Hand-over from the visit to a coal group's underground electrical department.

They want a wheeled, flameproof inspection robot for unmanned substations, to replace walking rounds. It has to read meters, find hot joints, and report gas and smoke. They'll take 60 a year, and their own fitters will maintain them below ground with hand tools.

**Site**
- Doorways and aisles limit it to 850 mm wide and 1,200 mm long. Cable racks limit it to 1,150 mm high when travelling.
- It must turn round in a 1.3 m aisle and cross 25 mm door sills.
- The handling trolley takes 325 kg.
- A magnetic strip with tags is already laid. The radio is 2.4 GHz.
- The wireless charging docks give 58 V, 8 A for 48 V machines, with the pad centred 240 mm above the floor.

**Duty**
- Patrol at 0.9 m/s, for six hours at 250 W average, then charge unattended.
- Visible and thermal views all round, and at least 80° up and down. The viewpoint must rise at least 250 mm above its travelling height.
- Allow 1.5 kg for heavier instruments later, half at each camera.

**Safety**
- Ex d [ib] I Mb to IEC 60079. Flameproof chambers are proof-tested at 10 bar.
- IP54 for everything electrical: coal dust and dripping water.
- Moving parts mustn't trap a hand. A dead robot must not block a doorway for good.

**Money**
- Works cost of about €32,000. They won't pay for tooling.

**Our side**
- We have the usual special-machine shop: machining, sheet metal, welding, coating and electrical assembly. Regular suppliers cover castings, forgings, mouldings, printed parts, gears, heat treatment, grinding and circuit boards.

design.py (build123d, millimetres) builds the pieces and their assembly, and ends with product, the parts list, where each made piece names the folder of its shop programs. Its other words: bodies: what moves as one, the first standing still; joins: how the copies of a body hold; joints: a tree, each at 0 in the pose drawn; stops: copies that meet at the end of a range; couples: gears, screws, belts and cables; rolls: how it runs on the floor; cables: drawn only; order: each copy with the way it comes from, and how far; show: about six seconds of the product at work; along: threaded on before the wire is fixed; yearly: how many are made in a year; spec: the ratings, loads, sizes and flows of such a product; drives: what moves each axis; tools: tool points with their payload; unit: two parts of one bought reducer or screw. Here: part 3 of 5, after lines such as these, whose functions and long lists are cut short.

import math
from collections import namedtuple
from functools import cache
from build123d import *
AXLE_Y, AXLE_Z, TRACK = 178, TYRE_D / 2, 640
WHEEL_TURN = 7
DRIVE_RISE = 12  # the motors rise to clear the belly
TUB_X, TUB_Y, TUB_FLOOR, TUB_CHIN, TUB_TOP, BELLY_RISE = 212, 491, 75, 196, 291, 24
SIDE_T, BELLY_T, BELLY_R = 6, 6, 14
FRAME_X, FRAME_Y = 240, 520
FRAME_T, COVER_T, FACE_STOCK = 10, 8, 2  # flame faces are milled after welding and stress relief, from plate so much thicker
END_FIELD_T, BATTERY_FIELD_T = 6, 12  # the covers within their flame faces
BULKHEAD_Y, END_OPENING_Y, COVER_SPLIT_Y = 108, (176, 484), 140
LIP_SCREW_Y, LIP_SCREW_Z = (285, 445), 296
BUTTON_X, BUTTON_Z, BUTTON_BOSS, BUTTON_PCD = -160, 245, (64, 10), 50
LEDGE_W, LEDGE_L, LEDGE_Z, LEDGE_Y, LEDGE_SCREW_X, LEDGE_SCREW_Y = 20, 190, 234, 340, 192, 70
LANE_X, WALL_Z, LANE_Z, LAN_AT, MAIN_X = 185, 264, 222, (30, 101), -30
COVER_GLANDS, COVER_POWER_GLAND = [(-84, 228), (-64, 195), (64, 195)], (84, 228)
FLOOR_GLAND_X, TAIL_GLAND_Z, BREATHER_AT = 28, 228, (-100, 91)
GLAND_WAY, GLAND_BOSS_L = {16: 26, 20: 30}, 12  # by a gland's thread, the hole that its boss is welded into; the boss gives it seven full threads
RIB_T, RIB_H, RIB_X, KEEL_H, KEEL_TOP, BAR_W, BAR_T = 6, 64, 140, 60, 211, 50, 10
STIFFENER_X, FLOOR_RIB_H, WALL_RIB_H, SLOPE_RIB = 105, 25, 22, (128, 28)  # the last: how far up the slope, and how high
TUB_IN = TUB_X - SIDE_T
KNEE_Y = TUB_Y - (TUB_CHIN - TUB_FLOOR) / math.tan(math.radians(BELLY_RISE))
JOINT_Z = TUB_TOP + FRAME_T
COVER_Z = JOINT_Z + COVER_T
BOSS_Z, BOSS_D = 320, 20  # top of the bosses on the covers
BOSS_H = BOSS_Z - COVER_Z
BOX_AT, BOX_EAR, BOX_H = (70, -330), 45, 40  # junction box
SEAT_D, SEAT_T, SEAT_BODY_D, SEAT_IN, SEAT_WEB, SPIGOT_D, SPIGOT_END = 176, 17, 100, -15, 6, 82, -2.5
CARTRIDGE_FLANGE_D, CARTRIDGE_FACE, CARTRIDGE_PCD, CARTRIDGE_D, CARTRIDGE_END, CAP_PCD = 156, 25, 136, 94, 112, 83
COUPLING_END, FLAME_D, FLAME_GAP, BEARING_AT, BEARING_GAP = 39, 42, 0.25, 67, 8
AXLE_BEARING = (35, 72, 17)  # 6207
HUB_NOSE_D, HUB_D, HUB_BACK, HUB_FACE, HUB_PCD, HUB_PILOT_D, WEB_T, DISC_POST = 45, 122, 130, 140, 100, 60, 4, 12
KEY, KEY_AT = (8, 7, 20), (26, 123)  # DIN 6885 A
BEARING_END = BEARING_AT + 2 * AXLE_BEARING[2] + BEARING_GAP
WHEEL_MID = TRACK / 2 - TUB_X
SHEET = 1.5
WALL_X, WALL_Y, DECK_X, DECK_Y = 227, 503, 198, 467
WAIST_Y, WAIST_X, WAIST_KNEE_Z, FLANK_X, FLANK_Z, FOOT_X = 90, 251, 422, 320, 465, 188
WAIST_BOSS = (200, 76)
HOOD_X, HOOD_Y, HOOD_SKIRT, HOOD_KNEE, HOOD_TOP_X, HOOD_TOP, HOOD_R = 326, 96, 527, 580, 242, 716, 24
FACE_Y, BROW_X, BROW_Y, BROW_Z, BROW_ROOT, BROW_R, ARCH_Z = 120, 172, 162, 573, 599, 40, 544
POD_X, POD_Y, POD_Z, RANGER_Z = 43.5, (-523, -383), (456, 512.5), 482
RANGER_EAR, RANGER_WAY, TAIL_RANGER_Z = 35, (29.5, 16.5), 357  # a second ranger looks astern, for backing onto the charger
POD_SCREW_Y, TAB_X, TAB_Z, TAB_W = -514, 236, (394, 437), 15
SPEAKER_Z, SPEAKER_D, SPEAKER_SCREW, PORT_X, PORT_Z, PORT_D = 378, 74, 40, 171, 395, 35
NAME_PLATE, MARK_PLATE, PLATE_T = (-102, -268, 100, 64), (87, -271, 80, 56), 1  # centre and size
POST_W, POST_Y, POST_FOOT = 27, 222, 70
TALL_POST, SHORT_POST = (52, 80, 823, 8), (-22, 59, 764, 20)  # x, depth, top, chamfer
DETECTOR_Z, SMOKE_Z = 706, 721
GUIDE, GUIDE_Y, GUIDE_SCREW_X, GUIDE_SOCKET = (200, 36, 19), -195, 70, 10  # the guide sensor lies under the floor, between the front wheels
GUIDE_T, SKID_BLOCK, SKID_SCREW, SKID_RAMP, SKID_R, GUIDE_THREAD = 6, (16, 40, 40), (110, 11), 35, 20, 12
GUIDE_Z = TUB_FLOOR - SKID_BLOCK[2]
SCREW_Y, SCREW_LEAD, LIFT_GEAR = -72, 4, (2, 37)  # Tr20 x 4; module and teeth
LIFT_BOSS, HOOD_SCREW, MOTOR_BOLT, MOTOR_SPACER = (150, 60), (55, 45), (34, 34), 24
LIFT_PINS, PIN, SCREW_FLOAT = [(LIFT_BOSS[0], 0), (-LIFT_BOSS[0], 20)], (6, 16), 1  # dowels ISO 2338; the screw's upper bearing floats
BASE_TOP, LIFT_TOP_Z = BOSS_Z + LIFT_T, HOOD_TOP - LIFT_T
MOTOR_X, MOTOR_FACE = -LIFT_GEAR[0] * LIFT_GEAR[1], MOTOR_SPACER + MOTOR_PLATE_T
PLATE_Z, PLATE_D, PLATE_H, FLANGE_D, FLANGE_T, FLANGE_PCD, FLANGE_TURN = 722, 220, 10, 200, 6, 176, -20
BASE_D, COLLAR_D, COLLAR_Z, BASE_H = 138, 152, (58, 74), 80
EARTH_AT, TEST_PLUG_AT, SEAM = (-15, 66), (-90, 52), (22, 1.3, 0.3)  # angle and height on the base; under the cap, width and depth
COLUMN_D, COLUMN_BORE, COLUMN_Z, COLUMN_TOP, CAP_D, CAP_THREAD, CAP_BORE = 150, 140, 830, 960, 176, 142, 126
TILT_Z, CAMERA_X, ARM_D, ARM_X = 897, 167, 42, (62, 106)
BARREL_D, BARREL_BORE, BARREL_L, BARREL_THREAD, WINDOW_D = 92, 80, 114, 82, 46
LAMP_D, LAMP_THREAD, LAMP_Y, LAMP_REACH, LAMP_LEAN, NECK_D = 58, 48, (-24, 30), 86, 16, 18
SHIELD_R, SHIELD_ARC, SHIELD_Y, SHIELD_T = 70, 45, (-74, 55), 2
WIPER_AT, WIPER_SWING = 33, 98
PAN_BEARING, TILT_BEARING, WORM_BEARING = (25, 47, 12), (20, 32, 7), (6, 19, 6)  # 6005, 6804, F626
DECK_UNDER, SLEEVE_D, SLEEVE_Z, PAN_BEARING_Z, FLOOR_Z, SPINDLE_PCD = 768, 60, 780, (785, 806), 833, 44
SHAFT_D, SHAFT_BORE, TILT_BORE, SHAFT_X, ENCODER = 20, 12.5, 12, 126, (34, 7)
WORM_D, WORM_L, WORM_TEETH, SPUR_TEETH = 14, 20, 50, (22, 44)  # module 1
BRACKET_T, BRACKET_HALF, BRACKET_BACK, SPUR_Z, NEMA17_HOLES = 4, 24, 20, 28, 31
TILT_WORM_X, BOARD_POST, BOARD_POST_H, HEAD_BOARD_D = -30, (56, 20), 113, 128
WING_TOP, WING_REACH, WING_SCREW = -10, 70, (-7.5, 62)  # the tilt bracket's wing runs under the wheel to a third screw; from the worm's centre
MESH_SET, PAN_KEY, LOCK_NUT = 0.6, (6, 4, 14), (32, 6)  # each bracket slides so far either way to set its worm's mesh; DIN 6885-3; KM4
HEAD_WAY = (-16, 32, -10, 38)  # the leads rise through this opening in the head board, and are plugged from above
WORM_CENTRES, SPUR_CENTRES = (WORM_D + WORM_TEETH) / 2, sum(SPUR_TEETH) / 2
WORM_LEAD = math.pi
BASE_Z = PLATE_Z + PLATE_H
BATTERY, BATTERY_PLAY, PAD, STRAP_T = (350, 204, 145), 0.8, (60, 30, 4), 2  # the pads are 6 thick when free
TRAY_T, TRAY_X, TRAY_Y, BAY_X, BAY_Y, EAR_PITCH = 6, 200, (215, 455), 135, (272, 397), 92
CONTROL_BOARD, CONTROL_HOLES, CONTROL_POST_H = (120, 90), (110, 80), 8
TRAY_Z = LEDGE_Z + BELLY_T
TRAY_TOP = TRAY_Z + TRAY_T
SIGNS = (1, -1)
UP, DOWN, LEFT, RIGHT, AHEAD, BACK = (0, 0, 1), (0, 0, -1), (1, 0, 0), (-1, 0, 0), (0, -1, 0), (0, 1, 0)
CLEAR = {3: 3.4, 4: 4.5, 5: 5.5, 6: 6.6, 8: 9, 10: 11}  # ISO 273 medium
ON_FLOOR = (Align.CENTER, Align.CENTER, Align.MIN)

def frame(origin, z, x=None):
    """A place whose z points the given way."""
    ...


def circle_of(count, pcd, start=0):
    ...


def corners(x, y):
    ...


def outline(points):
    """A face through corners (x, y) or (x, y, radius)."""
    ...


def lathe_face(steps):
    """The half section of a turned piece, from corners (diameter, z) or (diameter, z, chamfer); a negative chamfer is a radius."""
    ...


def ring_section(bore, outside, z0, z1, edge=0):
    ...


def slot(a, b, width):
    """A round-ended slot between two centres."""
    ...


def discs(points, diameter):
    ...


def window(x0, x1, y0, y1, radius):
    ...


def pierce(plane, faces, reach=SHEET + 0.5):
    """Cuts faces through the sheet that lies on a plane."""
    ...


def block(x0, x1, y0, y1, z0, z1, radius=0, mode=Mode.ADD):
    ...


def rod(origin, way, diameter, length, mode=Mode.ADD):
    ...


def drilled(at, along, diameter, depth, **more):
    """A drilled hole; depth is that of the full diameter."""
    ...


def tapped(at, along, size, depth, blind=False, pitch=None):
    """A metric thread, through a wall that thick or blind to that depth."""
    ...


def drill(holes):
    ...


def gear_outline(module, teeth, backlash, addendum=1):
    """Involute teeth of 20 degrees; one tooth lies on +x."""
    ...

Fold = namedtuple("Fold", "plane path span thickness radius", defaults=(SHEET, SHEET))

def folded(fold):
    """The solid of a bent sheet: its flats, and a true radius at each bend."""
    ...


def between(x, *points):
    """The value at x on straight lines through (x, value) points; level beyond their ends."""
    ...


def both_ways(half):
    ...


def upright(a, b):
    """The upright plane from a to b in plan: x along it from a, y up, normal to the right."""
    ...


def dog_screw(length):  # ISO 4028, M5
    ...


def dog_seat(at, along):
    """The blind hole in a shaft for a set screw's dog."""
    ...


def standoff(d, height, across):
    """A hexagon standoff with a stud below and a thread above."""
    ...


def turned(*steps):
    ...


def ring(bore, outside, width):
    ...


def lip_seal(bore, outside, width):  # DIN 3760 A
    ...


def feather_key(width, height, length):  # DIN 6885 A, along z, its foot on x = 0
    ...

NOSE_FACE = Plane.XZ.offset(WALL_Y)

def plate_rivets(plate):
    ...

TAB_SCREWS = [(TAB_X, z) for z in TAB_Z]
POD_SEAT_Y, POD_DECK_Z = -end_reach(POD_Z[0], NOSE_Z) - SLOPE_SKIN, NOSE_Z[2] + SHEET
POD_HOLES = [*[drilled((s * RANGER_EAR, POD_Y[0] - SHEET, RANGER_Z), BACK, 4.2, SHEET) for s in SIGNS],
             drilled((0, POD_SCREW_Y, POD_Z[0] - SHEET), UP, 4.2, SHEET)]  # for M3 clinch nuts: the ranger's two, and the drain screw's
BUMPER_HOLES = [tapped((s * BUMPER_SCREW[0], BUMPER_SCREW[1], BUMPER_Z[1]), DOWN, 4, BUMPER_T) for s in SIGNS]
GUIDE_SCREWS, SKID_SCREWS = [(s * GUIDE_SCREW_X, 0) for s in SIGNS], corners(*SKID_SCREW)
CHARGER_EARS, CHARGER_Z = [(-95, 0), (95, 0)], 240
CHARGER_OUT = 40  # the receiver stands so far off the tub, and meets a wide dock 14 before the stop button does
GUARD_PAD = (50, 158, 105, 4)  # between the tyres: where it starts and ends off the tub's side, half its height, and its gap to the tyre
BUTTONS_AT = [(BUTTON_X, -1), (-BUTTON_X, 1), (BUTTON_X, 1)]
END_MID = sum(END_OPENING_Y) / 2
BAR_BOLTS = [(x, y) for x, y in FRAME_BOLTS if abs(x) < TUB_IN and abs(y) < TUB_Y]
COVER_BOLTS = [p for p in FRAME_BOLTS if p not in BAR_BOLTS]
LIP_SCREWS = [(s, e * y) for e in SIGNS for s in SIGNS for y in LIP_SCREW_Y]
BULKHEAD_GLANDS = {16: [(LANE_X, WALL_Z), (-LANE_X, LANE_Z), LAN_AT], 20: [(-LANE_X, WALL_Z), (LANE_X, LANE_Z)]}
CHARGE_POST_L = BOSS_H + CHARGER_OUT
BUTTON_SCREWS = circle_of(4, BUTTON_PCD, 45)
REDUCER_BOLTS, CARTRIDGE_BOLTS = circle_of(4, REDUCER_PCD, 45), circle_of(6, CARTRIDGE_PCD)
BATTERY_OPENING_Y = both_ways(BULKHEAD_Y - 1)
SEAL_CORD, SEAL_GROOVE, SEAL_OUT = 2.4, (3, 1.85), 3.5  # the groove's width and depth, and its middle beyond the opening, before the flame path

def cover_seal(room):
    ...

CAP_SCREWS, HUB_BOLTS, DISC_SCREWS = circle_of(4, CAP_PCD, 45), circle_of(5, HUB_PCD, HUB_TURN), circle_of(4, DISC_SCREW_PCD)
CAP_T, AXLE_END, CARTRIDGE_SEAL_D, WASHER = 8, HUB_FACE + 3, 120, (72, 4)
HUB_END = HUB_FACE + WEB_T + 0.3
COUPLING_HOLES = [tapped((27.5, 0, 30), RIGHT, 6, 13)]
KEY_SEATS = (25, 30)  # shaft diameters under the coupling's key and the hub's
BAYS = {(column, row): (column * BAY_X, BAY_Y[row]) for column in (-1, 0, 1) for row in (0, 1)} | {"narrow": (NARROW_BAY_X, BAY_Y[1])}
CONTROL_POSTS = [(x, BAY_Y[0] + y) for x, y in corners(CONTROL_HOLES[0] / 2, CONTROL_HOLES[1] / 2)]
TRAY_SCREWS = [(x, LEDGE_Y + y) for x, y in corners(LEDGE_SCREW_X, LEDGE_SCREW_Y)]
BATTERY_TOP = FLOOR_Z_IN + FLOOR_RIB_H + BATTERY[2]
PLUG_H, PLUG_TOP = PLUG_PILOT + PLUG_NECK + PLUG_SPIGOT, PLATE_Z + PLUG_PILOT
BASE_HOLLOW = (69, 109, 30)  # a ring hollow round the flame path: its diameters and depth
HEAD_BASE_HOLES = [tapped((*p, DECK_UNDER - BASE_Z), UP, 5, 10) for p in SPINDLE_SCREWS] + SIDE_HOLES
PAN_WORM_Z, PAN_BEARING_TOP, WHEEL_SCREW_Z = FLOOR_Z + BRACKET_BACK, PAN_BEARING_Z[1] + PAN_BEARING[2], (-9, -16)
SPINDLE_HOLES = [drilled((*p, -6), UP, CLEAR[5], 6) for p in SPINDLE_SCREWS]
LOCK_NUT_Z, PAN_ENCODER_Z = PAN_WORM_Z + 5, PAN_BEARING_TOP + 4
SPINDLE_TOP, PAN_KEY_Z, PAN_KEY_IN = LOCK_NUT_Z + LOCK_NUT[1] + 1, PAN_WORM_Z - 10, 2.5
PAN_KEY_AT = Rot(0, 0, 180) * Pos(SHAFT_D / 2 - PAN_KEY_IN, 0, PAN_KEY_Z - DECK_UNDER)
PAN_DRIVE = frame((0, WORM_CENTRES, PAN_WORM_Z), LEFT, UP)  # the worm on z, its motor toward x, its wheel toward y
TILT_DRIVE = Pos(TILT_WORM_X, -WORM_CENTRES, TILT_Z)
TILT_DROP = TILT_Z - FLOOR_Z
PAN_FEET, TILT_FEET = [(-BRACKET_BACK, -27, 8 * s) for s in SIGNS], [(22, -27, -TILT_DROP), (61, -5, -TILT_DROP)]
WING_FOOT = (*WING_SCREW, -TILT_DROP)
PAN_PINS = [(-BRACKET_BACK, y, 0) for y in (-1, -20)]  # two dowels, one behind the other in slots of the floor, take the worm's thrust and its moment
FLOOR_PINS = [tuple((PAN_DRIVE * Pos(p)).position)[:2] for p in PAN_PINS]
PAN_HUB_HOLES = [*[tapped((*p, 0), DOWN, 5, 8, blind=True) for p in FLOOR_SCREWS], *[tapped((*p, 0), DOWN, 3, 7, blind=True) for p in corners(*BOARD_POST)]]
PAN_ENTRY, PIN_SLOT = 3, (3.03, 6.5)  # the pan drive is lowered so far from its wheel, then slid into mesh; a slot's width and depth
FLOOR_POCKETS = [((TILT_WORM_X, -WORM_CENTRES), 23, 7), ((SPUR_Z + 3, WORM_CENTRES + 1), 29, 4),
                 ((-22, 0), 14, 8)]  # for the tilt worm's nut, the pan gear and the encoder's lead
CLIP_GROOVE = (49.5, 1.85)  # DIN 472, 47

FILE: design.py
def base_section():
    deck, path = DECK_UNDER - BASE_Z, SLEEVE_D + FLAME_GAP
    return lathe_face([(BASE_D - 14, 0.6, 0.5), (BASE_D - 4, 0.6, 0.5), (BASE_D - 4, FLANGE_T), (BASE_D, FLANGE_T), (BASE_D, COLLAR_Z[0]),
                       (COLLAR_D, COLLAR_Z[0], 1), (COLLAR_D, COLLAR_Z[1]), (BASE_D, BASE_H), (75, BASE_H, 0.5), (75, BASE_H - 8), (path, BASE_H - 8, 0.5),
                       (path, deck + 10), (30, deck + 10), (30, deck, 0.5), (BASE_D - 14, deck, -3)])


def make_head_base():  # the terminal chamber below, flame path and seal seat above
    deck = DECK_UNDER - BASE_Z
    with BuildPart() as base:
        revolve(base_section(), Axis.Z)
        revolve(ring_section(*BASE_HOLLOW[:2], deck, deck + BASE_HOLLOW[2]), Axis.Z, mode=Mode.SUBTRACT)
        drill(HEAD_BASE_HOLES)
    return base.part


SPINDLE_SEAT = (PAN_BEARING[0] - 0.01, PAN_BEARING_Z[0] - DECK_UNDER, PAN_BEARING_TOP - 0.5 - DECK_UNDER)  # g6, ground; from, to


def spindle_section(seat=SPINDLE_SEAT[0]):
    (_, low, high), top = SPINDLE_SEAT, SPINDLE_TOP - DECK_UNDER
    return lathe_face([(SHAFT_BORE, -6, 1), (55, -6, 0.5), (55, 0), (29.96, 0), (29.96, low, 0.5), (seat, low), (seat, high, 0.5), (SHAFT_D - 0.03, high),
                       (SHAFT_D - 0.03, top, 0.6), (SHAFT_BORE, top, 0.3)])


def make_spindle():  # a nut on its M20 x 1 end clamps wheel, encoder and bearings, and holds the head down
    with BuildPart() as spindle:
        revolve(spindle_section(), Axis.Z)
        add(PAN_KEY_AT * feather_key(*PAN_KEY), mode=Mode.SUBTRACT)
        drill(SPINDLE_HOLES)
    return spindle.part


def make_pan_hub():  # the housing's floor, on z = 0, and its bearing sleeve
    neck, foot, clip, seat, rim = BASE_Z + BASE_H + 1 - FLOOR_Z, SLEEVE_Z - FLOOR_Z, PAN_BEARING_Z[0] - FLOOR_Z, PAN_BEARING_TOP - FLOOR_Z, COLUMN_Z - FLOOR_Z
    bore = PAN_BEARING[1] - 0.02  # N7
    with BuildPart() as hub:
        revolve(lathe_face([(bore, foot, 0.5), (SLEEVE_D, foot, 1), (SLEEVE_D, neck), (BASE_D, neck), (COLUMN_D, rim),
                            (COLUMN_BORE - 0.2, rim), (COLUMN_BORE - 0.2, 0, 0.5), (ENCODER[0] + 0.06, 0, 0.5), (ENCODER[0] + 0.06, seat), (bore, seat),
                            (bore, clip), (CLIP_GROOVE[0], clip), (CLIP_GROOVE[0], clip - CLIP_GROOVE[1]), (bore, clip - CLIP_GROOVE[1])]), Axis.Z)
        for place, diameter, depth in FLOOR_POCKETS:
            rod((*place, 0), DOWN, diameter, depth, Mode.SUBTRACT)
        extrude([slot((x, y - MESH_SET), (x, y + PAN_ENTRY), PIN_SLOT[0]) for x, y in FLOOR_PINS], PIN_SLOT[1], dir=DOWN, mode=Mode.SUBTRACT)
        drill(PAN_HUB_HOLES)
    return hub.part


PAN_SPACER_H = PAN_BEARING_Z[1] - PAN_BEARING_Z[0] - PAN_BEARING[2]


def make_pan_inner_spacer():
    with BuildPart() as spacer:
        revolve(ring_section(PAN_BEARING[0] + 0.1, 31, 0, PAN_SPACER_H, 0.3), Axis.Z)
    return spacer.part


def make_pan_outer_spacer():
    with BuildPart() as spacer:
        revolve(ring_section(40, PAN_BEARING[1] - 0.2, 0, PAN_SPACER_H, 0.3), Axis.Z)
    return spacer.part


@cache
def make_circlip():
    with BuildPart() as clip:
        revolve(ring_section(42, CLIP_GROOVE[0], 0, 1.75), Axis.Z, 335)
    return clip.part


def make_spindle_ring():  # between the upper bearing's inner ring and the encoder's rotor
    top = PAN_ENCODER_Z - PAN_BEARING_TOP
    with BuildPart() as collar:
        revolve(lathe_face([(SHAFT_D + 0.1, 0, 0.3), (31, 0, 0.3), (31, top - 1), (26, top - 1), (26, top), (SHAFT_D + 0.1, top, 0.3)]), Axis.Z)
    return collar.part


@cache
def make_lock_nut():  # KM4, M20 x 1; a socket takes its slots from above
    outside, height = LOCK_NUT
    with BuildPart() as nut:
        revolve(ring_section(SHAFT_D, outside, 0, height), Axis.Z)
        with PolarLocations(outside / 2, 4):
            Box(4, 4, height, align=ON_FLOOR, mode=Mode.SUBTRACT)
    return nut.part


THREAD_L, THREAD_PITCH, SEAL_LAND = 12, 1.5, 3  # of the flameproof caps and bezels


def socket_steps(thread, mouth):
    """The mouth of a threaded housing: a plain land for the O-ring, then the thread."""
    return [(thread + 0.2, mouth, 0.3), (thread + 0.2, mouth - SEAL_LAND), (thread, mouth - SEAL_LAND)]


def make_column():  # M142 x 1.5 at the top
    top, (under, width, depth) = COLUMN_TOP - COLUMN_Z, SEAM
    with BuildPart() as column:
        revolve(lathe_face([(COLUMN_BORE, 0, 0.5), (COLUMN_D, 0), (COLUMN_D, top, 0.5), *socket_steps(CAP_THREAD, top), (CAP_THREAD, top - THREAD_L - 4),
                            (COLUMN_BORE, top - THREAD_L - 4)]), Axis.Z)
        revolve(ring_section(COLUMN_D - 2 * depth, COLUMN_D + 2, top - under - width, top - under), Axis.Z, mode=Mode.SUBTRACT)
        rod((-COLUMN_D, 0, TILT_Z - COLUMN_Z), LEFT, ARM_D + 0.2, 2 * COLUMN_D, Mode.SUBTRACT)
    return column.part


def plug_steps(thread, bore):
    """The threaded spigot of a cap or lamp bezel, under its shoulder on z = 0; its O-ring lies in the relief, squeezed by a fifth."""
    return [(bore, -THREAD_L, 0.5 * bool(bore)), (thread, -THREAD_L, 1), (thread, -SEAL_LAND), (thread - 3, -SEAL_LAND), (thread - 3, 0)]


HEAD_CAP_T, CAP_NOTCH, CAP_NOTCH_TURN = 13, (156, 10, 3), 27  # four notches for a hook spanner: their root circle, width and corner radius
HEAD_CAP_LOCK = (0, COLUMN_D / 2 - 2)  # the lock screw bears on the column's rim
HEAD_CAP_HOLES = [tapped((*HEAD_CAP_LOCK, 0), UP, 4, HEAD_CAP_T)]


def make_head_cap():
    root, width, radius = CAP_NOTCH
    with BuildPart() as cap:
        revolve(lathe_face([*plug_steps(CAP_THREAD, CAP_BORE), (CAP_D, 0), (CAP_D, 2), (COLUMN_D, HEAD_CAP_T, -20), (0, HEAD_CAP_T), (0, 7), (CAP_BORE, 7)]),
                Axis.Z)
        pierce(Plane.XY, [Rot(0, 0, CAP_NOTCH_TURN + 90 * k) * window(root / 2, CAP_D, *both_ways(width / 2), radius) for k in range(4)], HEAD_CAP_T)
        drill(HEAD_CAP_HOLES)
    return cap.part


ARM_L = ARM_X[1] - ARM_X[0]
ARM_BORES = ((TILT_BEARING[1] - 0.02, 12), (SHAFT_D + 0.2, ARM_L - ENCODER[1] + 1))  # diameter and depth; bored in line after welding


def arm_section(stock=0):
    (seat, depth), (path, _) = [(diameter - stock, depth) for diameter, depth in ARM_BORES]
    return lathe_face([(ENCODER[0] + 0.06, 0, 0.3), (ARM_D, 0, 0.5), (ARM_D, ARM_L, 0.5), (seat, ARM_L, 0.5 + stock / 2), (seat, ARM_L - depth),
                       (27, ARM_L - depth), (27, ARM_L - depth - 0.5), (path, ARM_L - depth - 0.5), (path, ENCODER[1]), (ENCODER[0] + 0.06, ENCODER[1])])


def make_arm():  # encoder seat, flame path, bearing and seal, from the inside out
    with BuildPart() as arm:
        revolve(arm_section(), Axis.Z)
    return arm.part


CABLE_SLOT = (8, 46, 56)  # its width, and its centres along the shaft
TRUNNION_X = ARM_X[1] - 5  # its nose bears on the bearing's inner ring and carries the seal
TRUNNION_L, TRUNNION_SCREWS, TRUNNION_SCREW_Z = 30, (180, 270), 11
TRUNNION_HOLES = [tapped((*polar(ARM_D / 2, a), TRUNNION_SCREW_Z), (*polar(-1, a), 0), 5, 12) for a in TRUNNION_SCREWS]
TILT_SHAFT_HOLES = [dog_seat((*polar(SHAFT_D / 2, a), z), (*polar(-1, a), 0)) for a, z in (
    *[(0, TILT_WORM_X + z) for z in WHEEL_SCREW_Z], *[(a, s * (TRUNNION_X + TRUNNION_SCREW_Z)) for s in SIGNS for a in (0, -90 * s)])]


def make_tilt_shaft():
    with BuildPart() as shaft:
        revolve(ring_section(TILT_BORE, SHAFT_D - 0.02, -SHAFT_X, SHAFT_X, 0.5), Axis.Z)
        extrude(Plane.YZ * slot((0, CABLE_SLOT[1]), (0, CABLE_SLOT[2]), CABLE_SLOT[0]), SHAFT_D, mode=Mode.SUBTRACT)
        drill(TILT_SHAFT_HOLES)
    return shaft.part


def trunnion_section(stock=0):
    bore = SHAFT_D - stock
    return lathe_face([(bore, 0, 0.3 + stock / 2), (24, 0, 0.3), (24, 6), (ARM_D, 6, 0.5), (ARM_D, TRUNNION_L, 0.5), (bore, TRUNNION_L, 0.5 + stock / 2)])


def make_trunnion():  # bored after welding
    with BuildPart() as trunnion:
        revolve(trunnion_section(), Axis.Z)
        drill(TRUNNION_HOLES)
    return trunnion.part


NECK_WAY = (*polar(1, 90 - LAMP_LEAN), 0)
BARREL_HOLES = [drilled(Vector(NECK_WAY) * (BARREL_D / 2), -Vector(NECK_WAY), NECK_D, 8)]

def barrel(back):
    """The bezel is welded into the plain end, and the cap screws into the one toward back * z, M82 x 1.5; the trunnion's side is +x, y is up."""
    end, inner = BARREL_L / 2, BARREL_L / 2 - THREAD_L - 2
    steps = [(BARREL_BORE, -end, 0.5), (BARREL_D, -end, 0.5), (BARREL_D, end, 0.5), *socket_steps(BARREL_THREAD, end), (BARREL_THREAD, inner),
             (BARREL_BORE, inner)]
    with BuildPart() as tube:
        revolve(lathe_face([(d, back * z, *edge) for d, z, *edge in steps]), Axis.Z)
        rod((0, 0, 0), LEFT, ARM_D + 0.2, BARREL_D, Mode.SUBTRACT)
        drill(BARREL_HOLES)
    return tube.part


def make_barrel():
    return barrel(1)


def make_thermal_barrel():
    return barrel(-1)


BEZEL_T, PANE_D = 6, 52
BEZEL_SPIGOT = [(PANE_D + 0.2, -THREAD_L, 0.5), (BARREL_BORE - 0.1, -THREAD_L, 1), (BARREL_BORE - 0.1, 0)]  # its end is the camera's stop
BARREL_CAP_T, BARREL_CAP_LOCK = 12, (0, -43)  # the lock screw bears on the barrel's rim
BARREL_CAP_HOLES = [*[drilled((*p, BARREL_CAP_T), DOWN, 6, 5, blind=True) for p in circle_of(4, 72, 45)],
                    tapped((*BARREL_CAP_LOCK, 0), UP, 3, BARREL_CAP_T)]  # for a pin spanner, over the cap's full rim, and the lock screw
GUARD, GUARD_Z, THERMAL_WINDOW_Z = (46, 4), 5.5, (-5.5, 0.5)  # the guard stands 5 off the germanium, on a shoulder of its own
GUARD_EYE, GUARD_RING, GUARD_SPOKE = 18, 2.5, 2
WIPER_POCKET, WIPER_BUSH_D, WIPER_FLANGE = (10.1, 4), 6, 1  # for the motor's nose and the bush's flange
WIPER_PATH = THREAD_L + BEZEL_T - WIPER_POCKET[1] + WIPER_FLANGE
BEZEL_HOLES = [drilled((0, WIPER_AT, BEZEL_T), DOWN, WIPER_BUSH_D - 0.2, THREAD_L + BEZEL_T, ream=WIPER_BUSH_D)]


def make_barrel_cap():
    with BuildPart() as cap:
        revolve(lathe_face([*plug_steps(BARREL_THREAD, 66), (BARREL_D, 0, 0.5), (BARREL_D, BARREL_CAP_T, -6), (0, BARREL_CAP_T), (0, 7), (54, 7),
                            (66, 1)]), Axis.Z)
        drill(BARREL_CAP_HOLES)
    return cap.part


def make_camera_bezel():  # welded in a jig that takes the trunnion's hole and the wiper's, so that the wiper's motor stands over the camera
    with BuildPart() as bezel:
        revolve(lathe_face([*BEZEL_SPIGOT, (BARREL_D, 0, 0.5), (BARREL_D, BEZEL_T, 1), (WINDOW_D + 0.2, BEZEL_T, 0.3),
                            (WINDOW_D + 0.2, 2), (PANE_D + 0.2, 2)]), Axis.Z)
        rod((0, WIPER_AT, -THREAD_L), UP, *WIPER_POCKET, Mode.SUBTRACT)
        drill(BEZEL_HOLES)
    return bezel.part


def make_wiper_bush():  # the wiper shaft's bearing and flame path, 15 long; its flange lies inside
    bore, seat = 3.1, WIPER_BUSH_D + 0.025
    with BuildPart() as bush:
        revolve(lathe_face([(bore, 0), (9, 0), (9, WIPER_FLANGE), (seat, WIPER_FLANGE), (seat, WIPER_PATH, 0.3), (bore, WIPER_PATH)]), Axis.Z)
    return bush.part


def make_thermal_bezel():  # the window is cemented in from behind and the guard from the front, each against its side of the lip
    seat, lip, pane = GUARD[0] + 0.2, GUARD[0] - 4, THERMAL_WINDOW_Z[1]
    with BuildPart() as bezel:
        revolve(lathe_face([*BEZEL_SPIGOT, (BARREL_D, 0, 0.5), (BARREL_D, BEZEL_T, 1), (68, BEZEL_T), (68, BEZEL_T + 4, 1), (seat, BEZEL_T + 4, 0.5),
                            (seat, GUARD_Z), (lip, GUARD_Z), (lip, pane), (PANE_D + 0.2, pane)]), Axis.Z)
    return bezel.part


def make_window_guard():  # a ring and six spokes before the germanium; a 25 mm ball sinks 3.8 into its eye, and the spokes take 11 J before they touch
    outside, thickness = GUARD
    with BuildPart() as guard:
        extrude(discs([(0, 0)], outside), thickness)
        with BuildSketch(mode=Mode.PRIVATE) as gaps:
            Circle(outside / 2 - 3)
            Circle(GUARD_EYE / 2 + GUARD_RING, mode=Mode.SUBTRACT)
            with PolarLocations(17, 6):
                Rectangle(14, GUARD_SPOKE, mode=Mode.SUBTRACT)
            Circle(GUARD_EYE / 2)
        pierce(Plane.XY, gaps.sketch_local.faces(), thickness)
    return guard.part


SHIELD_SLOT, SHIELD_CORNER = (21, 12), 5  # the opening for the lamp's neck: half its arc in degrees, and half its width


def make_sun_shield():  # its crown lies on the barrel; z is up
    (arc, half), axis = SHIELD_SLOT, Axis((0, 0, -SHIELD_R), BACK)
    with BuildPart() as shield:
        revolve(Plane.YZ * outline([(SHIELD_Y[0], 0), (SHIELD_Y[1], 0), (SHIELD_Y[1], SHIELD_T), (SHIELD_Y[0], SHIELD_T)]), axis, SHIELD_ARC)
        revolve(Plane.YZ * outline([(-half, -1), (half, -1), (half, SHIELD_T + 1), (-half, SHIELD_T + 1)]), axis, arc, mode=Mode.SUBTRACT)
        mirror(about=Plane.YZ)
        fillet([e for e in shield.edges() if abs(e.length - SHIELD_T) < 1e-3 and abs(e.center().X) > 1], SHIELD_CORNER)
    return shield.part


MODULE, CRADLE_PAD = (50, 54, 84), 2  # the pad is 3 thick when free


def make_cradle():  # holds a camera module; the trunnion in its side slot keeps it from turning
    half = BARREL_L / 2 - THREAD_L
    with BuildPart() as cradle:
        revolve(ring_section(0, BARREL_BORE - 0.6, CRADLE_PAD - half, half - 1, 1), Axis.Z)
        block(*both_ways(MODULE[0] / 2 + 0.3), *both_ways(MODULE[1] / 2 + 0.3), -MODULE[2] + half, half, 2, Mode.SUBTRACT)
        block(-20, 20, -22, 22, -half, half, 4, Mode.SUBTRACT)
        block(-17, 17, 20, 45, -half + 8, half, mode=Mode.SUBTRACT)
        for s in SIGNS:
            block(*sorted((s * 33, s * 45)), *both_ways(ARM_D / 2 + 0.3), -half, half, mode=Mode.SUBTRACT)
            block(*sorted((s * 27.5, s * 45)), -4, 4, 0, half, mode=Mode.SUBTRACT)  # the lead lies here as the cradle slides past the trunnion
        rod((-45, 0, 0), LEFT, 16, 90, Mode.SUBTRACT)
    return cradle.part


def make_cradle_pad():  # the rear cap presses cradle and camera against the bezel through it
    return ring(66, 78, CRADLE_PAD)


@cache
def camera_module(lens):
    front = BARREL_L / 2 - THREAD_L
    with BuildPart() as camera:
        block(*both_ways(MODULE[0] / 2), *both_ways(MODULE[1] / 2), front - MODULE[2], front, 3)
        revolve(lathe_face([(0, front), (lens, front), (lens, front + 4), (lens - 6, front + 4), (lens - 12, front + 2), (0, front + 2)]), Axis.Z)
    return camera.part


LAMP_BORE, LAMP_L = 46, LAMP_Y[1] - LAMP_Y[0]
LAMP_BODY_HOLES = [drilled((0, -LAMP_D / 2, LAMP_Y[0]), BACK, NECK_D, 9)]
LAMP_BEZEL_T, LAMP_PINS = 8, circle_of(4, 52, 20)  # two holes take a pin spanner, and two the lock screws, which bear on the body's rim
LAMP_BEZEL_HOLES = ([drilled((*p, LAMP_BEZEL_T), DOWN, 3, 4, blind=True) for p in LAMP_PINS[::2]]
                    + [tapped((*p, LAMP_BEZEL_T), DOWN, 3, LAMP_BEZEL_T) for p in LAMP_PINS[1::2]])
NECK_BORE, LAMP_SINK_D = 8, 32
NECK_R = (BARREL_BORE / 2 + 0.5, LAMP_REACH - LAMP_BORE / 2 - 0.5)


def make_lamp_body():  # M48 x 1.5; its mouth is on z = 0
    with BuildPart() as lamp:
        revolve(lathe_face([(0, -LAMP_L), (LAMP_D, -LAMP_L, -4), (LAMP_D, 0, 0.5), *socket_steps(LAMP_THREAD, 0), (LAMP_THREAD, -THREAD_L - 2),
                            (LAMP_BORE, -THREAD_L - 2), (LAMP_BORE, 6 - LAMP_L), (0, 6 - LAMP_L)]), Axis.Z)
        drill(LAMP_BODY_HOLES)
    return lamp.part


def make_lamp_bezel():
    with BuildPart() as bezel:
        revolve(lathe_face([*plug_steps(LAMP_THREAD, 38.2), (LAMP_D, 0, 0.5), (LAMP_D, LAMP_BEZEL_T, 0.5), (33, LAMP_BEZEL_T, 1), (33, 4), (38.2, 4)]), Axis.Z)
        drill(LAMP_BEZEL_HOLES)
    return bezel.part


def make_lamp_neck():
    with BuildPart() as neck:
        revolve(ring_section(NECK_BORE, NECK_D - 0.1, *NECK_R, 0.5), Axis.Z)
    return neck.part


def make_lamp_module():  # its flange stays ahead of the neck, and its lead lies round the slim body
    flange, back = LAMP_BORE - 0.3, -THREAD_L - 3
    return turned((0, 6 - LAMP_L), (LAMP_SINK_D, 6 - LAMP_L, 1), (LAMP_SINK_D, back), (flange, back), (flange, -THREAD_L), (37, -THREAD_L), (37, -2), (34, -2),
                  (14, -11), (0, -11))


WIPER_HUB = 5
WIPER_HOLES = [tapped((WIPER_HUB, 0, 3.5), RIGHT, 3, WIPER_HUB - 1)]


@cache
def make_wiper():
    with BuildPart() as wiper:
        revolve(ring_section(3.02, 2 * WIPER_HUB, 1, 6), Axis.Z)
        block(-1.5, 1.5, -32, -3, 3.5, 5.5)
        block(-1.2, 1.2, -54, -10, 0, 3.5)
        drill(WIPER_HOLES)
    return wiper.part


@cache
def make_wiper_shaft():  # with a flat for the set screw
    with BuildPart() as shaft:
        rod((0, 0, -10), UP, 3, WIPER_PATH + 16)
        block(1, 2, -2, 2, WIPER_PATH + 0.5, WIPER_PATH + 6, mode=Mode.SUBTRACT)
    return shaft.part


# ---------------------------------------------------------------- pan and tilt drives

WORM_ANGLE = math.degrees(math.atan(WORM_LEAD / (math.pi * WORM_D)))
WORM_ROOT, WORM_TIP, WORM_GROOVE = WORM_D - 2.5, WORM_D + 2, 0.67  # diameters, and the groove's width at its root
SHOULDER_Z, SPUR_W, SPUR_TOP = BRACKET_HALF + 1.5 - WORM_BEARING[2], 6, SPUR_Z + 13
STEPPER_SCREWS = [(SPUR_CENTRES + x, y) for x, y in corners(NEMA17_HOLES / 2, NEMA17_HOLES / 2)]
WORM_WHEEL_HUB = (32, PAN_ENCODER_Z + ENCODER[1] - PAN_WORM_Z)
WORM_WHEEL_HOLES = [tapped((0, -WORM_WHEEL_HUB[0] / 2, z), BACK, 5, 7) for z in WHEEL_SCREW_Z]
WORM_GEAR_HOLES, PINION_HOLES = ([tapped((0, -hub / 2, SPUR_TOP - 3.5), BACK, 3, hub / 2 - 1.5)] for hub in (14, 13))


def motor_leg(x):
    return both_ways(between(x, (6, 13), (12, 21)))


def tilt_foot(x, z):  # with its wing, which keeps the worm from leaning out of mesh
    web, foot = between(z, (2 * BRACKET_T - TILT_DROP, WING_REACH), (WING_TOP, 13)), between(x, (-1, WING_REACH), (0, 24), (14, 5))
    return -min(web, foot), between(x, (-11, 13), (14, 34), (40, 34), (68, 20))


def bracket_holes(drop):
    return [drilled((0, 0, BRACKET_HALF), DOWN, WORM_BEARING[1] - 0.5, BRACKET_HALF + drop, ream=WORM_BEARING[1] - 0.01)]


def setting_slot(x, y, dx, dy):
    """A foot's screw hole: the bracket is slid until its worm runs without shake, then clamped, and is set again as the wheel wears."""
    return slot((x - MESH_SET * dx, y - MESH_SET * dy), (x + MESH_SET * dx, y + MESH_SET * dy), CLEAR[5])


def motor_seat():  # NEMA 17; the motor slides in from the leg's end
    pierce(Plane.XY.offset(BRACKET_HALF), [*discs(STEPPER_SCREWS, CLEAR[3]), slot((SPUR_CENTRES, 0), (2 * SPUR_CENTRES, 0), 22.2)], BRACKET_T)


LEG = [(x, BRACKET_HALF) for x in (SPUR_CENTRES + 21, 12, 6, -BRACKET_BACK)]
PAN_BRACKET = Fold(Plane.XZ, [*LEG, *[(-BRACKET_BACK, z) for z in (15.5, 14.5, 12, -12, -14.5, -15.5, -BRACKET_HALF)], (14, -BRACKET_HALF)],
                   lambda x, z: motor_leg(x) if z > 15.6 else (between(abs(z), (12, -5), (15.5, -13)), between(abs(z), (14.5, 33), (15.5, 13))), BRACKET_T,
                   BRACKET_T)
TILT_BRACKET = Fold(Plane.XZ, [*LEG, (-BRACKET_BACK, WING_TOP), *[(x, -TILT_DROP) for x in (-BRACKET_BACK, -11, -1, 0, 14, 40, 68)]],
                    lambda x, z: motor_leg(x) if z > 0 else tilt_foot(x, z), BRACKET_T, BRACKET_T)
PAN_BRACKET_HOLES = bracket_holes(BRACKET_HALF) + [drilled(p, LEFT, 2.8, BRACKET_T, ream=3) for p in PAN_PINS]
TILT_BRACKET_HOLES = bracket_holes(TILT_DROP) + [drilled(WING_FOOT, UP, 5 + 2 * MESH_SET, BRACKET_T)]  # close to the bend, so drilled after bending


def make_pan_bracket():
    with BuildPart() as bracket:
        add(folded(PAN_BRACKET))
        motor_seat()
        pierce(Plane.YZ.offset(-BRACKET_BACK), [setting_slot(*p[1:], 1, 0) for p in PAN_FEET], BRACKET_T)
        drill(PAN_BRACKET_HOLES)
    return bracket.part


def make_tilt_bracket():
    with BuildPart() as bracket:
        add(folded(TILT_BRACKET))
        motor_seat()
        pierce(Plane.XY.offset(-TILT_DROP), [setting_slot(*p[:2], 0, 1) for p in TILT_FEET], BRACKET_T)
        drill(TILT_BRACKET_HOLES)
    return bracket.part


def worm_blank(drop):
    """A worm before its thread; its tail lies in the bracket's leg so far below. An M6 nut at each end takes its thrust; the upper one sets the end play."""
    journal, shoulder = WORM_BEARING[0], SHOULDER_Z + drop - BRACKET_HALF
    return lathe_face([(0, -drop - 6), (journal, -drop - 6, 0.6), (journal, -shoulder), (9, -shoulder), (9, -WORM_L / 2), (WORM_TIP, -WORM_L / 2, 2.5),
                       (WORM_TIP, WORM_L / 2, 2.5), (9, WORM_L / 2), (9, SHOULDER_Z - 0.6), (journal, SHOULDER_Z - 0.6), (journal, SPUR_TOP + 4, 0.6),
                       (0, SPUR_TOP + 4)])


def worm(drop):
    flare = 2.5 * math.tan(math.radians(20))
    groove = lathe_face([(WORM_ROOT, -WORM_GROOVE / 2), (WORM_ROOT + 5, -WORM_GROOVE / 2 - flare), (WORM_ROOT + 5, WORM_GROOVE / 2 + flare),
                         (WORM_ROOT, WORM_GROOVE / 2)])
    turn = Solid.sweep(groove, Wire([Edge.make_helix(WORM_LEAD, WORM_LEAD, WORM_D / 2)]), is_frenet=True)
    with BuildPart() as screw:
        revolve(worm_blank(drop), Axis.Z)
        for k in range(-4, 4):
            add(Pos(0, 0, (k - 0.25) * WORM_LEAD) * turn, mode=Mode.SUBTRACT)
    return screw.part


def make_pan_worm():
    return worm(BRACKET_HALF)


def make_tilt_worm():
    return worm(TILT_DROP)


def make_worm_wheel():  # a stock wheel, hobbed with a throat for this worm; its flanks are drawn as plain helices
    twist, (hub, end) = math.degrees(10 * math.tan(math.radians(WORM_ANGLE)) / (WORM_TEETH / 2)), WORM_WHEEL_HUB
    with BuildPart() as wheel:
        loft([Pos(0, 0, 5 * s) * Rot(0, 0, s * twist / 2) * gear_outline(1, WORM_TEETH, 0.03, 1.5) for s in SIGNS], ruled=True)
        Torus(WORM_CENTRES, WORM_D / 2 - 1, mode=Mode.SUBTRACT)
        revolve(lathe_face([(0, end), (hub - 6, end), (hub - 6, end + 1), (hub, end + 1, 0.5), (hub, 0), (0, 0)]), Axis.Z)
        revolve(lathe_face([(0, end), (SHAFT_D + 1, end), (SHAFT_D, end + 0.5), (SHAFT_D, 4.5), (SHAFT_D + 1, 5), (0, 5)]), Axis.Z, mode=Mode.SUBTRACT)
        block(*both_ways(PAN_KEY[0] / 2), 0, SHAFT_D / 2 + PAN_KEY[1] - PAN_KEY_IN + 0.1, end, 5, mode=Mode.SUBTRACT)
        drill(WORM_WHEEL_HOLES)
    return wheel.part


def spur_gear(teeth, bore, hub, foot, holes):
    with BuildPart() as gear:
        extrude(Pos(0, 0, SPUR_Z) * gear_outline(1, teeth, 0.06), SPUR_W)
        revolve(lathe_face([(0, foot), (9.5, foot), (9.5, SPUR_Z + 1), (hub, SPUR_Z + 1), (hub, SPUR_TOP, 0.3), (0, SPUR_TOP)]), Axis.Z)
        rod((0, 0, foot), UP, bore, SPUR_TOP, Mode.SUBTRACT)
        drill(holes)
    return gear.part


def make_worm_gear():  # its nose bears on the worm's bearing
    return spur_gear(SPUR_TEETH[1], WORM_BEARING[0] + 0.02, 14, SHOULDER_Z + WORM_BEARING[2], WORM_GEAR_HOLES)


def make_pinion():
    return spur_gear(SPUR_TEETH[0], 5.02, 13, SPUR_Z, PINION_HOLES)


@cache
def make_stepper():  # NEMA 17; its face is on z = 0
    with BuildPart() as motor:
        block(-21, 21, -21, 21, -38, 0)
        chamfer(motor.edges().filter_by(Axis.Z), 3.5)
        rod((0, 0, 0), UP, 21.96, 2)
        rod((0, 0, 2), DOWN, 5.1, 32, Mode.SUBTRACT)
        pierce(Plane.XY, discs(corners(NEMA17_HOLES / 2, NEMA17_HOLES / 2), 3), 5)
    return motor.part


def make_head_board():
    with BuildPart() as board:
        extrude(discs([(0, 0)], HEAD_BOARD_D), 1.6)
        pierce(Plane.XY, [*discs(corners(*BOARD_POST), 3.2), window(*HEAD_WAY, 2)])
    return board.part


# ---------------------------------------------------------------- small bought parts

def make_wheel_set_screw():
    return dog_screw(8)


def make_trunnion_set_screw():
    return dog_screw(12)


def make_waist_washer():
    return ring(6.4, 12, 1.6)


def make_ranger_nut():
    return turned((3, -0.9), (4.2, -0.9), (4.2, 0), (6.3, 0), (6.3, 1.5), (3, 1.5))


def make_dowel():
    return turned((0, 0), (3, 0, 0.3), (3, 10, 0.3), (0, 10))


def make_base_dowel():
    return turned((0, 0), (PIN[0], 0, 0.6), (*PIN, 0.6), (0, PIN[1]))


def make_tab_nut():
    return turned((4, -0.9), (5.4, -0.9), (5.4, 0), (7.9, 0), (7.9, 2), (4, 2))


def make_pan_key():
    return feather_key(*PAN_KEY)


def make_axle_key():
    return feather_key(*KEY)


def make_axle_seal():
    return lip_seal(HUB_NOSE_D, 62, 8)


def make_pan_seal():
    return lip_seal(SLEEVE_D, 75, 8)


def make_tilt_seal():
    return ring(24, TILT_BEARING[1], 4)


def make_disc_standoff():
    return standoff(5, DISC_POST, 8)


def make_board_standoff():
    return standoff(3, CONTROL_POST_H, 5.5)


def make_board_post():
    return standoff(3, BOARD_POST_H, 5.5)


def make_encoder_stator():
    return ring(27, *ENCODER)


def make_encoder_rotor():
    return ring(SHAFT_D + 0.02, 26.6, ENCODER[1])


def make_slip_ring_stator():
    return turned((0, -20), (12.4, -20), (12.4, 0), (18, 0), (18, 2), (6.1, 2), (6.1, -13.95), (9.1, -13.95), (9.1, -16), (0, -16))


def make_slip_ring_rotor():
    return turned((0, -16), (9, -16), (9, -14), (6, -14), (6, 2.2), (8, 2.2), (8, 7), (0, 7))


def make_stepper_shaft():
    return turned((0, 0), (5, 0), (5, 54, 0.3), (0, 54))


def make_lamp_glass():
    return turned((0, 0), (38, 0), (38, 6), (0, 6))


def make_camera_window():
    return turned((0, -6), (PANE_D, -6), (PANE_D, 2), (WINDOW_D, 2), (WINDOW_D, BEZEL_T), (0, BEZEL_T))


def make_thermal_window():
    return turned((0, 0), (PANE_D, 0), (PANE_D, 6), (0, 6))


def make_zoom_camera():
    return camera_module(42)


def make_thermal_camera():
    return camera_module(32)


def make_wiper_motor():
    return turned((0, -28), (10, -28), (10, 0), (3.05, 0), (3.05, -10), (0, -10))


def make_grommet():
    return turned((5, -3), (19, -3, 1), (19, 0), (14, 0), (14, SHEET), (19, SHEET), (19, SHEET + 3, 1), (5, SHEET + 3))


def make_lead_bush():
    return ring(3, NECK_BORE - 0.04, 24)


def make_end_cover_seal():
    return cover_seal(END_OPENING_Y)


def make_battery_cover_seal():
    return cover_seal(BATTERY_OPENING_Y)


def make_plate_rivet():
    return turned((0, -3.7), (2.4, -3.4), (3.5, -2.5), (2, -2.5), (2, 0), (3.5, 0), (2.4, 0.9), (0, 1.2))


# ---------------------------------------------------------------- where each copy stands

HOME, TURNED, OVER = Location(), Rot(0, 0, 180), Rot(180, 0, 0)
ENDS = (TURNED, HOME)  # front and rear, for what is modelled at the rear
CORNERS = [(s, e) for e in (-1, 1) for s in SIGNS]  # front left, front right, rear left, rear right
SEATS = [frame((s * TUB_X, e * AXLE_Y, AXLE_Z), (s, 0, 0), (0, *polar(1, 90 - e * (90 - DRIVE_RISE)))) for s, e in CORNERS]
WHEELS = [frame((s * TUB_X, e * AXLE_Y, AXLE_Z), (s, 0, 0), (0, *polar(1, 90 + WHEEL_TURN))) for s, e in CORNERS]
LOOKS = [frame((s * CAMERA_X, 0, TILT_Z), AHEAD, LEFT) for s in SIGNS]  # visible camera on the left, thermal on the right
BARRELS = [frame((s * CAMERA_X, 0, TILT_Z), (0, s, 0), (-s, 0, 0)) for s in SIGNS]
LAMPS = [look * Rot(0, 0, s * LAMP_LEAN) * Pos(0, LAMP_REACH, -LAMP_Y[0]) for look, s in zip(LOOKS, SIGNS)]
NECKS = [barrel * frame((0, 0, 0), NECK_WAY) for barrel in BARRELS]
FRONTS, BACKS = ([look * turn * Pos(0, 0, BARREL_L / 2) for look in LOOKS] for turn in (HOME, OVER))
ARMS = [frame((0, 0, TILT_Z), (s, 0, 0), (0, -s, 0)) for s in SIGNS]
DRIVES, DROPS = (PAN_DRIVE, TILT_DRIVE), (BRACKET_HALF, TILT_DROP)
WORM_WHEELS = [drive * frame((0, WORM_CENTRES, 0), LEFT, AHEAD) for drive in DRIVES]
PINIONS = [drive * Pos(SPUR_CENTRES, 0, 0) * Rot(0, 0, 180 / SPUR_TEETH[0]) for drive in DRIVES]
WORM_SEATS = [drive * turn * Pos(0, 0, z - BRACKET_HALF + SHOULDER_Z) for drive, drop in zip(DRIVES, DROPS) for turn, z in ((HOME, BRACKET_HALF), (OVER, drop))]
LIFT_GEARS = [Pos(x, SCREW_Y, BASE_TOP) for x in (0, MOTOR_X)]
NOSE_IN, POD_FACE = NOSE_FACE.location, frame((0, POD_Y[0] - SHEET, RANGER_Z), AHEAD, LEFT)
BUTTONS = [frame((x, e * TUB_Y, BUTTON_Z), (0, e, 0), LEFT) for x, e in BUTTONS_AT]
RANGERS = [POD_FACE, frame((0, WALL_Y + SHEET, TAIL_RANGER_Z), BACK, RIGHT)]
TAIL_WALL = frame((0, TUB_Y, CHARGER_Z), BACK, LEFT)
BOXES = [Pos(*BOX_AT, BOSS_Z) * Rot(0, 0, 90)]
POSTS = [frame((post[0], POST_Y - SHEET, z), AHEAD, LEFT) for post, z in ((TALL_POST, DETECTOR_Z), (SHORT_POST, SMOKE_Z))]
CHEEK = upright((BROW_X, -BROW_Y), (HOOD_X, -HOOD_Y)).location, upright((-BROW_X, -BROW_Y), (-HOOD_X, -HOOD_Y)).location * Pos(0, 0, -SHEET)
DISC_Z = HUB_FACE + WEB_T + DISC_POST
UNITS = {  # name: end of the tub, bays, width, height
    "Wheel driver": ((0, 1), [(-1, 0), (1, 0)], 64, 28), "Contactor unit": ((0,), [(0, 0)], 100, 44), "Converter": ((0,), [(0, 1)], 100, 36),
    "Lift driver": ((0,), [(1, 1)], 56, 32), "Barrier": ((0,), [(-1, 1)], 50, 40), "Switch amplifier": ((0,), ["narrow"], 20, 36),
    "Computer": ((1,), [(0, 1)], 110, 42), "Radio": ((1,), [(1, 1)], 70, 28), "Gas cut-off": ((1,), [(-1, 1)], 50, 30),
    "Charge unit": ((1,), ["narrow"], 20, 40)}


def on(places, z=0, points=((0, 0),), turn=HOME):
    """A copy at each point of each place, so high above it."""
    return [place * Pos(*p, z) * turn for place in places for p in points]


def beside(x):
    """A flat piece drawn in y and z, with its thickness from this x toward +x."""
    return Plane.YZ.offset(x).location


def in_hole(places, holes, proud=0):
    """A screw or gland in the mouth of each hole."""
    return [place * frame(Vector(h["at"]) - Vector(h["along"]) * proud, -Vector(h["along"])) for place in places for h in holes]


BULKHEADS = [frame((0, y, 0), AHEAD, LEFT) for y in (-BULKHEAD_Y, BULKHEAD_Y + BELLY_T)]
TRAYS, END_COVERS = on(ENDS, TRAY_Z), on(ENDS, JOINT_Z)
WALL_BOSSES = {size: [frame((x, e * BULKHEAD_Y, z), (0, e, 0), LEFT) for e in (-1, 1) for x, z in row] for size, row in BULKHEAD_GLANDS.items()}
BELLY_BOSSES = [Pos(FLOOR_GLAND_X, GUIDE_Y, TUB_FLOOR), frame((MAIN_X, TUB_Y, TAIL_GLAND_Z), AHEAD, LEFT)]
GLAND_BOSSES = WALL_BOSSES[16] + BELLY_BOSSES + on(END_COVERS, COVER_T - END_FIELD_T, COVER_GLANDS)
POWER_BOSSES = WALL_BOSSES[20] + on(END_COVERS, COVER_T - END_FIELD_T, [COVER_POWER_GLAND])
SOCKETS = on(GLAND_BOSSES[-3:-1], GLAND_BOSS_L) + [Pos(0, 0, PLUG_TOP)]  # two on the rear cover, and one on the mast
SLOPE_WAY = Vector(0, *polar(1, BELLY_RISE))
SLOPE_RIB_AT = Vector(0, KNEE_Y, TUB_FLOOR) + SLOPE_WAY * SLOPE_RIB[0] + SLOPE_WAY.rotate(Axis.X, 90) * BELLY_T
STIFFENERS = [beside(s * STIFFENER_X - RIB_T / 2) for s in SIGNS]
TAB_FACES = [Plane.XZ.offset(WAIST_Y).location, frame((0, -WAIST_Y - SHEET, 0), BACK, RIGHT)]  # the front gussets; the right one is turned over
TAB_AT = [frame((s * x, -WAIST_Y, z), AHEAD, LEFT) for s in SIGNS for x, z in TAB_SCREWS]
WIPERS = on(FRONTS[:1], BEZEL_T, [(0, WIPER_AT)], Rot(0, 0, -WIPER_SWING / 2))
GUIDE_FACE = Pos(0, GUIDE_Y, GUIDE_Z)
LEDGES = [side * Pos(0, y, LEDGE_Z) for side in (HOME, TURNED) for y in (-LEDGE_Y, 0, LEDGE_Y)]
WAIST_BOSSES, LIFT_BOSSES = corners(*WAIST_BOSS), corners(*LIFT_BOSS)
BOX_EARS = [(s * BOX_EAR, 0) for s in SIGNS]
LIFT_TOP = Pos(0, 0, HOOD_TOP) * Rot(0, 180, 0)
UNIT_AT = {name: [TRAYS[e] * Pos(*BAYS[bay], TRAY_T) for e in ends for bay in bays] for name, (ends, bays, _, _) in UNITS.items()}

AT = {
    "Belly": [HOME], "Tub side": [beside(TUB_IN), beside(-TUB_X)], "Bulkhead": BULKHEADS, "Ledge": LEDGES, "Drive seat": SEATS, "Button boss": BUTTONS,
    "Keel": [end * beside(-RIB_T / 2) for end in ENDS], "Wall rib": [end * rib for end in ENDS for rib in STIFFENERS],
    "Floor rib": [beside(-RIB_T / 2), *STIFFENERS], "Bolt bar": on(ENDS, TUB_TOP), "Gland boss": GLAND_BOSSES, "Power gland boss": POWER_BOSSES,
    "Slope rib": [end * frame(SLOPE_RIB_AT, -s * SLOPE_WAY, (s, 0, 0)) * Pos(0, 0, -RIB_T / 2) for end in ENDS for s in SIGNS],
    "Cover rib": [end * frame((k * RIB_X - RIB_T / 2, END_MID, COVER_Z), LEFT, BACK) for end in ENDS for k in (-1, 0, 1)],
    "Flange frame": [Pos(0, 0, TUB_TOP)],
    "End cover": END_COVERS, "End cover seal": END_COVERS, "Battery cover": [Pos(0, 0, JOINT_Z)], "Battery cover seal": [Pos(0, 0, JOINT_Z)],
    "Cover bolt": on([HOME], COVER_Z, COVER_BOLTS), "Bar bolt": on([HOME], COVER_Z, BAR_BOLTS), "Breather": [Pos(*BREATHER_AT, COVER_Z)],
    "Boss": on(BOXES, -BOSS_H, BOX_EARS) + on([HOME], COVER_Z, WAIST_BOSSES + LIFT_BOSSES),
    "Charge post": on([TAIL_WALL], 0, CHARGER_EARS), "Lead sleeve": [frame((MAIN_X, TUB_Y, TAIL_GLAND_Z), BACK)],
    "Tyre guard": [frame((s * TUB_X, 0, AXLE_Z), (0, -s, 0), (s, 0, 0)) for s in SIGNS],
    "Guard pad": [frame((s * (TUB_X + GUARD_PAD[0]), e * RIB_T / 2, AXLE_Z), (s, 0, 0), (0, e, 0)) for s in SIGNS for e in SIGNS],
    "Pin boss": on([HOME], COVER_Z, LIFT_PINS), "Button screw": on(BUTTONS, BUTTON_BOSS[1], BUTTON_SCREWS),
    "Bushing": SOCKETS, "Plug": SOCKETS, "Receptacle": on(GLAND_BOSSES[-1:], GLAND_BOSS_L), "Head plug": on(GLAND_BOSSES[-1:], GLAND_BOSS_L, turn=Rot(0, 0, -90)),
    "Gland": on(GLAND_BOSSES[:-3], GLAND_BOSS_L), "Power gland": on(POWER_BOSSES[:-1], GLAND_BOSS_L),
    "Antenna coupler": on(POWER_BOSSES[-1:], GLAND_BOSS_L),

    "Reducer": SEATS, "Reducer output": WHEELS, "Wheel motor": SEATS, "Wheel brake": SEATS, "Wheel encoder": SEATS,
    "Reducer screw": on(SEATS, SEAT_IN + SEAT_WEB, REDUCER_BOLTS),

    "Cartridge": SEATS, "Cartridge O-ring": on(SEATS, SEAT_T + SEAL_GROOVE[1] / 2), "Cartridge bolt": on(SEATS, CARTRIDGE_FACE, CARTRIDGE_BOLTS),
    "Axle": WHEELS, "Coupling": WHEELS, "Coupling set screw": in_hole(WHEELS, COUPLING_HOLES),
    "Axle key": [wheel * Pos(seat / 2 - 4, 0, z) for wheel in WHEELS for seat, z in zip(KEY_SEATS, KEY_AT)],
    "Axle bearing inner": on(WHEELS, BEARING_AT) + on(WHEELS, BEARING_END - AXLE_BEARING[2]),
    "Axle bearing outer": on(SEATS, BEARING_AT) + on(SEATS, BEARING_END - AXLE_BEARING[2]),
    "Inner spacer": on(WHEELS, BEARING_AT + AXLE_BEARING[2]), "Outer spacer": on(SEATS, BEARING_AT + AXLE_BEARING[2]),
    "Bearing cap": SEATS, "Axle seal": on(SEATS, CARTRIDGE_END + CAP_T - 10), "Cap screw": on(SEATS, CARTRIDGE_END + CAP_T, CAP_SCREWS),
    "Hub": WHEELS, "End washer": on(WHEELS, HUB_END), "Axle bolt": on(WHEELS, HUB_END + WASHER[1]),
    "Rim": on(WHEELS, WHEEL_MID), "Wheel web": on(WHEELS, HUB_FACE), "Tyre": on(WHEELS, WHEEL_MID), "Wheel bolt": on(WHEELS, HUB_FACE + WEB_T, HUB_BOLTS),
    "Disc standoff": on(WHEELS, HUB_FACE + WEB_T, DISC_SCREWS), "Wheel disc": on(WHEELS, DISC_Z), "Disc screw": on(WHEELS, DISC_Z + SHEET, DISC_SCREWS),

    "Battery": [Pos(0, 0, BATTERY_TOP - BATTERY[2])], "Battery strap": [Pos(0, s * LEDGE_SCREW_Y, 0) for s in SIGNS], "Tray": TRAYS,
    "Battery pad": on([HOME], BATTERY_TOP, corners((BATTERY[0] - PAD[0]) / 2 - 2, LEDGE_SCREW_Y)),
    "Tray screw": on(TRAYS, TRAY_T, TRAY_SCREWS), "Strap screw": on([HOME], TRAY_Z + STRAP_T, corners(LEDGE_SCREW_X, LEDGE_SCREW_Y)), **UNIT_AT,
    "Unit screw": on(sorted(sum(UNIT_AT.values(), []), key=lambda place: place.position.Y), 2, [(0, s * EAR_PITCH / 2) for s in SIGNS]),
    "Board standoff": on(TRAYS[1:], TRAY_T, CONTROL_POSTS), "Control board": [Pos(0, BAY_Y[0], TRAY_TOP + CONTROL_POST_H)],
    "Board screw": on(TRAYS[1:], TRAY_T + CONTROL_POST_H + 1.6, CONTROL_POSTS) + on([HOME], FLOOR_Z + BOARD_POST_H + 1.6, corners(*BOARD_POST)),
    "Stop button": on(BUTTONS[:2], BUTTON_BOSS[1]), "Main switch": on(BUTTONS[2:], BUTTON_BOSS[1]), "Junction box": BOXES,
    "Boss screw": on(BOXES, 3, BOX_EARS) + on([HOME], BOSS_Z + SHEET + 1.6, WAIST_BOSSES) + on([TAIL_WALL], CHARGE_POST_L + 3, CHARGER_EARS),
    "Waist washer": on([HOME], BOSS_Z + SHEET, WAIST_BOSSES), "Charge receiver": on([TAIL_WALL], CHARGER_OUT), "Bumper": [HOME],
    "Guide plate": [GUIDE_FACE], "Guide sensor": [GUIDE_FACE], "Guide screw": on([GUIDE_FACE], -GUIDE_T, GUIDE_SCREWS + SKID_SCREWS, OVER),
    "Skid block": on([GUIDE_FACE], 0, [(s * SKID_SCREW[0], 0) for s in SIGNS]), "Bumper screw": in_hole([HOME], BUMPER_HOLES),

    "Nose wrap": [HOME], "Nose end": [HOME], "Pod wrap": [HOME], "Pod side": [beside(POD_X), beside(-POD_X - SHEET)], "Tail wrap": [TURNED],
    "Tail end": [TURNED], "Lip screw": [frame((s * (FRAME_X + SHEET), y, LIP_SCREW_Z), (s, 0, 0)) for s, y in LIP_SCREWS],
    "Name plate": [Pos(*NAME_PLATE[:2], POD_DECK_Z)], "Mark plate": [Pos(*MARK_PLATE[:2], POD_DECK_Z)],
    "Plate rivet": on([HOME], POD_DECK_Z + PLATE_T, plate_rivets(NAME_PLATE) + plate_rivets(MARK_PLATE)),
    "Ranger": RANGERS, "Ranger nut": [Pos(0, POD_SCREW_Y, POD_Z[0])] + on(RANGERS, -SHEET, [(s * RANGER_EAR, 0) for s in SIGNS], OVER),
    "Drain screw": in_hole([HOME], POD_HOLES[-1:]), "Nose tab": [Pos(0, -SHEET, 0) * face for face in TAB_FACES], "Front gusset": TAB_FACES,
    "Tab nut": on(TAB_AT, turn=OVER), "Tab screw": on(TAB_AT, 2 * SHEET),
    "Ranger screw": on(RANGERS, 4, [(s * RANGER_EAR, 0) for s in SIGNS]), "Speaker": on([NOSE_IN], 0, [(0, SPEAKER_Z)]),
    "Microphone": on([NOSE_IN], 0, [(PORT_X, PORT_Z)]), "Thermometer": on([NOSE_IN], 0, [(-PORT_X, PORT_Z)]),
